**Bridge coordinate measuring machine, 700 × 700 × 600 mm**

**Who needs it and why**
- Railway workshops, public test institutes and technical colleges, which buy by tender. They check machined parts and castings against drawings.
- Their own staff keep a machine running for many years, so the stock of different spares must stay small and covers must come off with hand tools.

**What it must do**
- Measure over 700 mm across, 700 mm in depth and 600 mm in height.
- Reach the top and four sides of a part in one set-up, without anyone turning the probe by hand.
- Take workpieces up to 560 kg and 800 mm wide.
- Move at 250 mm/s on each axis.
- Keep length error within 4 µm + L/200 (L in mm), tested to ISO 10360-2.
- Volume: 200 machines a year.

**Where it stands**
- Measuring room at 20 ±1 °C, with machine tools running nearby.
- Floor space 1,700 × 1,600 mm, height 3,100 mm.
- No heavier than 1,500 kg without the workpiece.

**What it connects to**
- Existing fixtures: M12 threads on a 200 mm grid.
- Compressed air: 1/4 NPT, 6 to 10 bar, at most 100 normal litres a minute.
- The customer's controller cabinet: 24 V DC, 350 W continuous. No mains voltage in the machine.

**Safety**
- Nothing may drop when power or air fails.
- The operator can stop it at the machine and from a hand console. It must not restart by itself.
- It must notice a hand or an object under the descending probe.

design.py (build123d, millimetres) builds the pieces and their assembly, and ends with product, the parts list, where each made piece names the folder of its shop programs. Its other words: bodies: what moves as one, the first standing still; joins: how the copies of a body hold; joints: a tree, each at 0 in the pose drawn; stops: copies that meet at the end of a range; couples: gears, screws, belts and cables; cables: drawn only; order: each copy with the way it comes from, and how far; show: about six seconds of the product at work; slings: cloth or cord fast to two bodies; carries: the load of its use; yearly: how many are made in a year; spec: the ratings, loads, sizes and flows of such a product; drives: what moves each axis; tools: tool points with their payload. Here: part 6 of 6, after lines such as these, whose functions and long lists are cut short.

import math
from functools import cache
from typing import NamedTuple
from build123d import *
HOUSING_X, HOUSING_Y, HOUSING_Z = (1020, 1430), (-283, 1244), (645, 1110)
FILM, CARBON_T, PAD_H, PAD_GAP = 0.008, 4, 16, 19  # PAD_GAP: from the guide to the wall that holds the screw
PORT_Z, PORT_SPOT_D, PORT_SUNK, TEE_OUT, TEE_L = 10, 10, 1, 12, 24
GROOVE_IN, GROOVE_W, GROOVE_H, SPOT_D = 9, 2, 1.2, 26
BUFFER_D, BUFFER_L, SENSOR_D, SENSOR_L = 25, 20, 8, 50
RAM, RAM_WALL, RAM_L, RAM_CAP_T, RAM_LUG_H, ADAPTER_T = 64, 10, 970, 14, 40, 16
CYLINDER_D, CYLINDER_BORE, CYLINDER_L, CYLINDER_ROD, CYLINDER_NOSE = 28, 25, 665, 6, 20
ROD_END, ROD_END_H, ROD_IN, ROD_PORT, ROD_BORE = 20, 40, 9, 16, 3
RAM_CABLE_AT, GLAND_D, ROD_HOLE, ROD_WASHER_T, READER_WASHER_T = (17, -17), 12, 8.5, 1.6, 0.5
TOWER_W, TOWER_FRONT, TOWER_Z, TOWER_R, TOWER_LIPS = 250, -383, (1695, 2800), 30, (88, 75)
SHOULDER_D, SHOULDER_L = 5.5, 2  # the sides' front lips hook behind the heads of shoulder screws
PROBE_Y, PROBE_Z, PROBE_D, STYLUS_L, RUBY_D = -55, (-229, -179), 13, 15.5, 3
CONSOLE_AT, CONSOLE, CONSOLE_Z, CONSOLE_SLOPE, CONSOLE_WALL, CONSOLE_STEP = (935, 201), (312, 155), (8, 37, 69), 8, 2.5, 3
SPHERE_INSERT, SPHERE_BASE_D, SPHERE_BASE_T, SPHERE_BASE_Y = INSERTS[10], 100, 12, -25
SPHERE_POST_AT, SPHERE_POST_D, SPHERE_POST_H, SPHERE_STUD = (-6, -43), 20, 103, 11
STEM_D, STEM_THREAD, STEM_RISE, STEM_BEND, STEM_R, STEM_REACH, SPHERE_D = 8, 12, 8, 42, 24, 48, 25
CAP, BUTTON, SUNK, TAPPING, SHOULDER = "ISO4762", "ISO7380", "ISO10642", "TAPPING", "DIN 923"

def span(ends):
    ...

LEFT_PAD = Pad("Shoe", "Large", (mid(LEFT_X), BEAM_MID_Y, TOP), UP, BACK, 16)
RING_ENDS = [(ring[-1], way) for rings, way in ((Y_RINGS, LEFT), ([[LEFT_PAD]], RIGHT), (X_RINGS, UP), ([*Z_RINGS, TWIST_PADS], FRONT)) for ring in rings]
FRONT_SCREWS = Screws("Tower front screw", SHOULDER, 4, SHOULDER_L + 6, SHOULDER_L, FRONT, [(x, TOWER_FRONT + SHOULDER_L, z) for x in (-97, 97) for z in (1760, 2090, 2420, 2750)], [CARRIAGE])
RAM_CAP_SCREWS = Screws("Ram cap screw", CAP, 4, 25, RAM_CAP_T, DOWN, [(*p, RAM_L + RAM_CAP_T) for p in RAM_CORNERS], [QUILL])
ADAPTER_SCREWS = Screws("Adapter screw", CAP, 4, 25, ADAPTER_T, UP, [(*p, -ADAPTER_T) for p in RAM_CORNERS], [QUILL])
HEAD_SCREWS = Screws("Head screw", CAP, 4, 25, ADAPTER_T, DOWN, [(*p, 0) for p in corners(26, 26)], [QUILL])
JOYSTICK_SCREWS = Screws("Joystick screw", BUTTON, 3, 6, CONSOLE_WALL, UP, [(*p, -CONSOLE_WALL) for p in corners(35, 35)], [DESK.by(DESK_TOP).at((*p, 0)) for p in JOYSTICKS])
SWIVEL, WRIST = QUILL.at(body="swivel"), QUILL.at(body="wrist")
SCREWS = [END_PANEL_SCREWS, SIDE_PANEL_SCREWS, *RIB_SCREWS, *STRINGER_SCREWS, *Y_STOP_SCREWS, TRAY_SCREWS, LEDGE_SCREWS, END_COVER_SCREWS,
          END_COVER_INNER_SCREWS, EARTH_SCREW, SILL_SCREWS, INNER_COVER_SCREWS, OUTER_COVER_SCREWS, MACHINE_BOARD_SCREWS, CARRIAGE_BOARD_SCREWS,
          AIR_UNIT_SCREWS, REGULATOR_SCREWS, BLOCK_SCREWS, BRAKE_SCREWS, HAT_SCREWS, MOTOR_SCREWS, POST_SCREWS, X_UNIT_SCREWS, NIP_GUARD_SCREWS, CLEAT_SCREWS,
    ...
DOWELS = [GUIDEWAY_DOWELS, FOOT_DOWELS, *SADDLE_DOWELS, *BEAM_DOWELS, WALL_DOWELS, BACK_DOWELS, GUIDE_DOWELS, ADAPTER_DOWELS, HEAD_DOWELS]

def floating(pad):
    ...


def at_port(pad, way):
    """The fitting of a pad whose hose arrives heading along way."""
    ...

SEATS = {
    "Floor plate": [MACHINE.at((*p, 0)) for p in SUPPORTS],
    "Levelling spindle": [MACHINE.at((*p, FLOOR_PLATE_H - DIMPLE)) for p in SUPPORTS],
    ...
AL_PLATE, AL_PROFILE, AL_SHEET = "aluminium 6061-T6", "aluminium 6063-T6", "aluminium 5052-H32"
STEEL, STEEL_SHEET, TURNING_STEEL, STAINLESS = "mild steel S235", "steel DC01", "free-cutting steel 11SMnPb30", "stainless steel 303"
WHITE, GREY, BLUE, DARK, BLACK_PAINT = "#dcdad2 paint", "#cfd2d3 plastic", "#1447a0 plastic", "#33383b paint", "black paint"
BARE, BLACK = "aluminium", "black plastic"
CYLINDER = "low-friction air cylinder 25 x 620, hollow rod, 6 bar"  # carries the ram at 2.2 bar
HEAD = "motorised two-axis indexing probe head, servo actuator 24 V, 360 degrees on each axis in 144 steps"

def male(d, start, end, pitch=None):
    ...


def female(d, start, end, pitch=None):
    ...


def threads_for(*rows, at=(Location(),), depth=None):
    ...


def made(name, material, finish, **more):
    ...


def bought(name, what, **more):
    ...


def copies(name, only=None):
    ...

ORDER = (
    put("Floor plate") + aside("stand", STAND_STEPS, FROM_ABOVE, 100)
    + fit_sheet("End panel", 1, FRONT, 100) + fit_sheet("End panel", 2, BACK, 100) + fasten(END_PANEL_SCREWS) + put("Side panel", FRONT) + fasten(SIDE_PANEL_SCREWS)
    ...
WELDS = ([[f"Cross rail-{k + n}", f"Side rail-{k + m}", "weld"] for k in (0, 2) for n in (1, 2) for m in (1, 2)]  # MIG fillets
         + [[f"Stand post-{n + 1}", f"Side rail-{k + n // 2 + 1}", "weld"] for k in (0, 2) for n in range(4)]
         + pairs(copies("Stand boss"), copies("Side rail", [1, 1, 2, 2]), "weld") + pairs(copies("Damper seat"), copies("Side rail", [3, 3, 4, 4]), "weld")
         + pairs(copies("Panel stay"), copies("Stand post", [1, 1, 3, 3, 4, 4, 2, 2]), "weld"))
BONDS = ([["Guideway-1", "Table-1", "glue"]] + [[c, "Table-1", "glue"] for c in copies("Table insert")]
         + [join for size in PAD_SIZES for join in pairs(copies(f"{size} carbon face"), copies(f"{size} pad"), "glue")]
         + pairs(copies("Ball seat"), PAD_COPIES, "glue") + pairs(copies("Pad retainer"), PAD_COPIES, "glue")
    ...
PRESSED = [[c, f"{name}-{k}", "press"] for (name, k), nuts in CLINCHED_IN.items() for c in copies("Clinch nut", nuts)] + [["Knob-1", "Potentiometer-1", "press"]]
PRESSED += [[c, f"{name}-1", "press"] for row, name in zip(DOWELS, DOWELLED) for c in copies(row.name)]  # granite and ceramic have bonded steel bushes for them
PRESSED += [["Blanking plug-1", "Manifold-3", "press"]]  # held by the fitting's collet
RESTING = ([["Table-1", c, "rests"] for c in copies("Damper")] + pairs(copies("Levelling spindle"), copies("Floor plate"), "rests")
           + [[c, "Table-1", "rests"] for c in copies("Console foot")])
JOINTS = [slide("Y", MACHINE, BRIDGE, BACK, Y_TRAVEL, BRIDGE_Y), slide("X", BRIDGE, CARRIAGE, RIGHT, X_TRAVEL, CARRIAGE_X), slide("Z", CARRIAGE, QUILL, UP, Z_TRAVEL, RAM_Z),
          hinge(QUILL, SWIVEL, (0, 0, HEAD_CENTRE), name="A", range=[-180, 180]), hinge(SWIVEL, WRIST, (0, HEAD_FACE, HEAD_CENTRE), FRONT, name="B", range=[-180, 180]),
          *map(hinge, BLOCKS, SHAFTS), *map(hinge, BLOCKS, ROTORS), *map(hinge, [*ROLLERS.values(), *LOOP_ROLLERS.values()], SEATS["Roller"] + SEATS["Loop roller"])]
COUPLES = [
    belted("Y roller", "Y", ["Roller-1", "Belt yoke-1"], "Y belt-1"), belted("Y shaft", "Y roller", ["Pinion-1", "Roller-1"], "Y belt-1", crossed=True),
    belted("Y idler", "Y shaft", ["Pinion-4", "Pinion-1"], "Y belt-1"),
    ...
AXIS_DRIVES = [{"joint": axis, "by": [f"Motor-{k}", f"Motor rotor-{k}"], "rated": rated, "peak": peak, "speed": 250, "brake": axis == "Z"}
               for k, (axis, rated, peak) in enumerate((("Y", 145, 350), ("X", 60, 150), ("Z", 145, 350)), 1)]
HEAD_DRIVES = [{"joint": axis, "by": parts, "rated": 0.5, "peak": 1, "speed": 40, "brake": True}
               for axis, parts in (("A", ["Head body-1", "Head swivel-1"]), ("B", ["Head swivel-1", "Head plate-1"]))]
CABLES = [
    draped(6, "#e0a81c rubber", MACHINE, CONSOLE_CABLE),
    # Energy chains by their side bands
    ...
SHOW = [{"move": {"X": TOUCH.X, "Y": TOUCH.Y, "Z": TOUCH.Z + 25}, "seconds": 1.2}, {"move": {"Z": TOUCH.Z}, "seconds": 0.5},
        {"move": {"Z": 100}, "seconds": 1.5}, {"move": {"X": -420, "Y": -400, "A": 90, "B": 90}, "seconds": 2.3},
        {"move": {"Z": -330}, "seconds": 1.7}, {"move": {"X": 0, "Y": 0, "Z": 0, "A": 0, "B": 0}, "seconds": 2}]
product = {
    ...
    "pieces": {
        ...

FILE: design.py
        **made("Rod end", AL_PLATE, BARE, threads=[female(CYLINDER_ROD, (0, 0, 0), (0, 0, ROD_IN + 2))]),
        **bought("Rod washer", "ISO7089 M6"),
        **bought("Rod nut", "ISO4035 M6"),
        **made("Left tower side", AL_SHEET, WHITE),
        **made("Right tower side", AL_SHEET, WHITE),
        **made("Tower back", AL_SHEET, WHITE),
        **made("Tower front", AL_PROFILE, "#b9bec4 anodised aluminium"),
        **made("Tower lid", AL_SHEET, WHITE),
        **made("Tower apron", AL_SHEET, WHITE),
        **bought("Lid spacer", "spacer 8 x 4.3 x 15", material="brass", finish="nickel"),

        **bought("Light barrier", "time-of-flight light barrier that needs no reflector, range 1.2 m, 24 V, output 0 to 10 V, stud M8 x 1", material="PBT", finish=BLACK, grams=12, threads=[male(SENSOR_D, (0, 0, 0), (0, 0, 10), 1)]),
        **bought("Ram", "alumina guide tube 64 x 64 x 970, ground and lapped", material="ceramic", finish="#f2f2ee paint", grams=8200, threads=threads_for(RAM_CAP_SCREWS, ADAPTER_SCREWS)),
        **made("Ram cap", AL_PLATE, BARE, threads=[female(CYLINDER_NOSE, (0, 0, RAM_L), (0, 0, RAM_L + RAM_CAP_T), 1.5), female(GLAND_D, (*RAM_CABLE_AT, RAM_L), (*RAM_CABLE_AT, RAM_L + RAM_CAP_T), 1.5)]),
        **bought("Balance cylinder", CYLINDER, material="aluminium", finish="aluminium", grams=330, threads=[male(CYLINDER_NOSE, (0, 0, RAM_L), (0, 0, RAM_L + RAM_CAP_T), 1.5)]),
        **made("Head adapter", AL_PLATE, BARE),
        **bought("Head body", HEAD, material="aluminium", finish="#c6c9cc anodised aluminium", grams=650, threads=threads_for(HEAD_SCREWS)),
        **bought("Head swivel", HEAD, material="aluminium", finish="#c6c9cc anodised aluminium", grams=280),
        **bought("Head plate", HEAD, material="aluminium", finish=BLACK_PAINT, grams=90, threads=[female(8, (0, PROBE_Y, PROBE_Z[1]), (0, PROBE_Y, PROBE_Z[1] + 8))]),
        **bought("Probe", "touch-trigger probe 13 mm, M8, stylus thread M3", material="stainless steel", finish="#b9793a paint", grams=25, threads=[male(8, (0, 0, PROBE_Z[1]), (0, 0, PROBE_Z[1] + 5)), female(3, (0, 0, PROBE_Z[0]), (0, 0, PROBE_Z[0] + 5))]),
        **bought("Stylus", "stylus M3, 3 mm ruby ball", material="stainless steel", finish="stainless steel", grams=1, threads=[male(3, (0, 0, 0), (0, 0, 3.5))]),
        **made("Console base", "ABS", GREY),
        **made("Console top", "ABS", GREY),
        **made("Console board", "FR4", "green"),
        **bought("Console foot", "FOOT 20x8"),
        **bought("Keypad", "membrane keypad, 42 keys, self-adhesive", material="PET", finish="#3c4146 plastic", grams=45),
        **bought("Display", "LCD 4 x 20, 5 V", material="glass", finish="#cfd2e2 plastic", grams=14),
        **bought("Joystick", "two-axis Hall joystick 5 V, with M3 inserts", material="PA6", finish=BLACK, grams=110, threads=threads_for(JOYSTICK_SCREWS, depth=5)),
        **bought("Potentiometer", "potentiometer 10k with detents, bush M8 x 1", material="steel", finish="zinc steel", grams=12, threads=[male(8, (0, 0, -CONSOLE_WALL), (0, 0, 4.5), 1)]),
        **bought("Knob", "push-on knob 22 mm, knurled 6 mm bore", material="ABS", finish=BLACK),
        **bought("Gland", "GLAND M12"),
        **bought("Gland nut", "ISO4035 M12x1.5"),
        **made("Sphere base", STAINLESS, "stainless steel", threads=[female(8, (*SPHERE_POST_AT, 0), (*SPHERE_POST_AT, SPHERE_BASE_T))]),
        **made("Sphere post", STAINLESS, "stainless steel", threads=[male(8, (0, 0, -SPHERE_STUD), (0, 0, -2.5)), female(STEM_D, (0, 0, SPHERE_POST_H), (0, 0, SPHERE_POST_H - STEM_THREAD))]),
        **made("Sphere stem", "stainless steel 304", "stainless steel", threads=[male(STEM_D, (0, 0, 0), (0, 0, -STEM_THREAD))]),
        **bought("Reference sphere", "ceramic reference sphere 25 mm", material="ceramic", finish="#f4efe2 paint", grams=30),
        **{row.name: {"bought": f"{row.kind} {'M' * (row.kind != TAPPING)}{row.d}x{row.length}"} for row in SCREWS if row is not FRONT_SCREWS},
        **bought(FRONT_SCREWS.name, f"slotted shoulder screw {SHOULDER} M4 x {SHOULDER_L}", material="steel", finish="zinc steel", threads=[male(FRONT_SCREWS.d, (0, 0, -SHOULDER_L), (0, 0, -FRONT_SCREWS.length))]),
        **{row.name: {"bought": f"ISO2338 {row.d}x{row.length}"} for row in DOWELS},
    },
    "bodies": {body: [f"{name}-{k}" for name, seats in SEATS.items() for k, s in enumerate(seats, 1) if s.body == body]
               for body in ["frame", *(joint["moves"] for joint in JOINTS)]},
    "joins": WELDS + BONDS + PRESSED + RESTING,
    "joints": JOINTS,
    "couples": COUPLES,
    "stops": [{"joint": joint["name"], "at": end, "between": [mover, f"{stop}-{n}"]}
              for joint, movers, stop in zip(JOINTS, (copies("Striker"), copies("Carriage back") * 2, copies("Ram cap") * 2), ("Y absorber", "X absorber", "Buffer"))
              for n, (end, mover) in enumerate(zip(joint["range"], movers), 1)],
    "slings": [["Front bellows-1", "frame", "bridge"], ["Rear bellows-1", "frame", "bridge"]],
    "drives": AXIS_DRIVES + HEAD_DRIVES,
    "tools": [{"on": "Stylus-1", "at": WRIST.point((0, PROBE_Y, PROBE_Z[0] - STYLUS_L)), "payload_kg": 0.3}],
    "cables": CABLES,
    "order": ORDER,
    "show": SHOW,
    "carries": [{"on": ["Table-1"], "newtons": 5500}],
    "spec": {"size": [span(HOUSING_Y), HOUSING_X[1], TOWER_Z[1]], "grams": 1284000, "volts": 24, "watts": 350,
             "mates": [["Air inlet-1", "1/4 NPT"], ["Table insert-1", "M12"]],
             "flows": [{"of": "air", "bar": 5, "bore": 0.7, "in": at_port(*RING_ENDS[2]).point((0, 2 - TEE_L / 2, TEE_OUT)),  # through one pad, to the back of its porous face
                        "out": floating(LEFT_PAD).point((0, 0, CARBON_T + GROOVE_H / 2))}]},
}
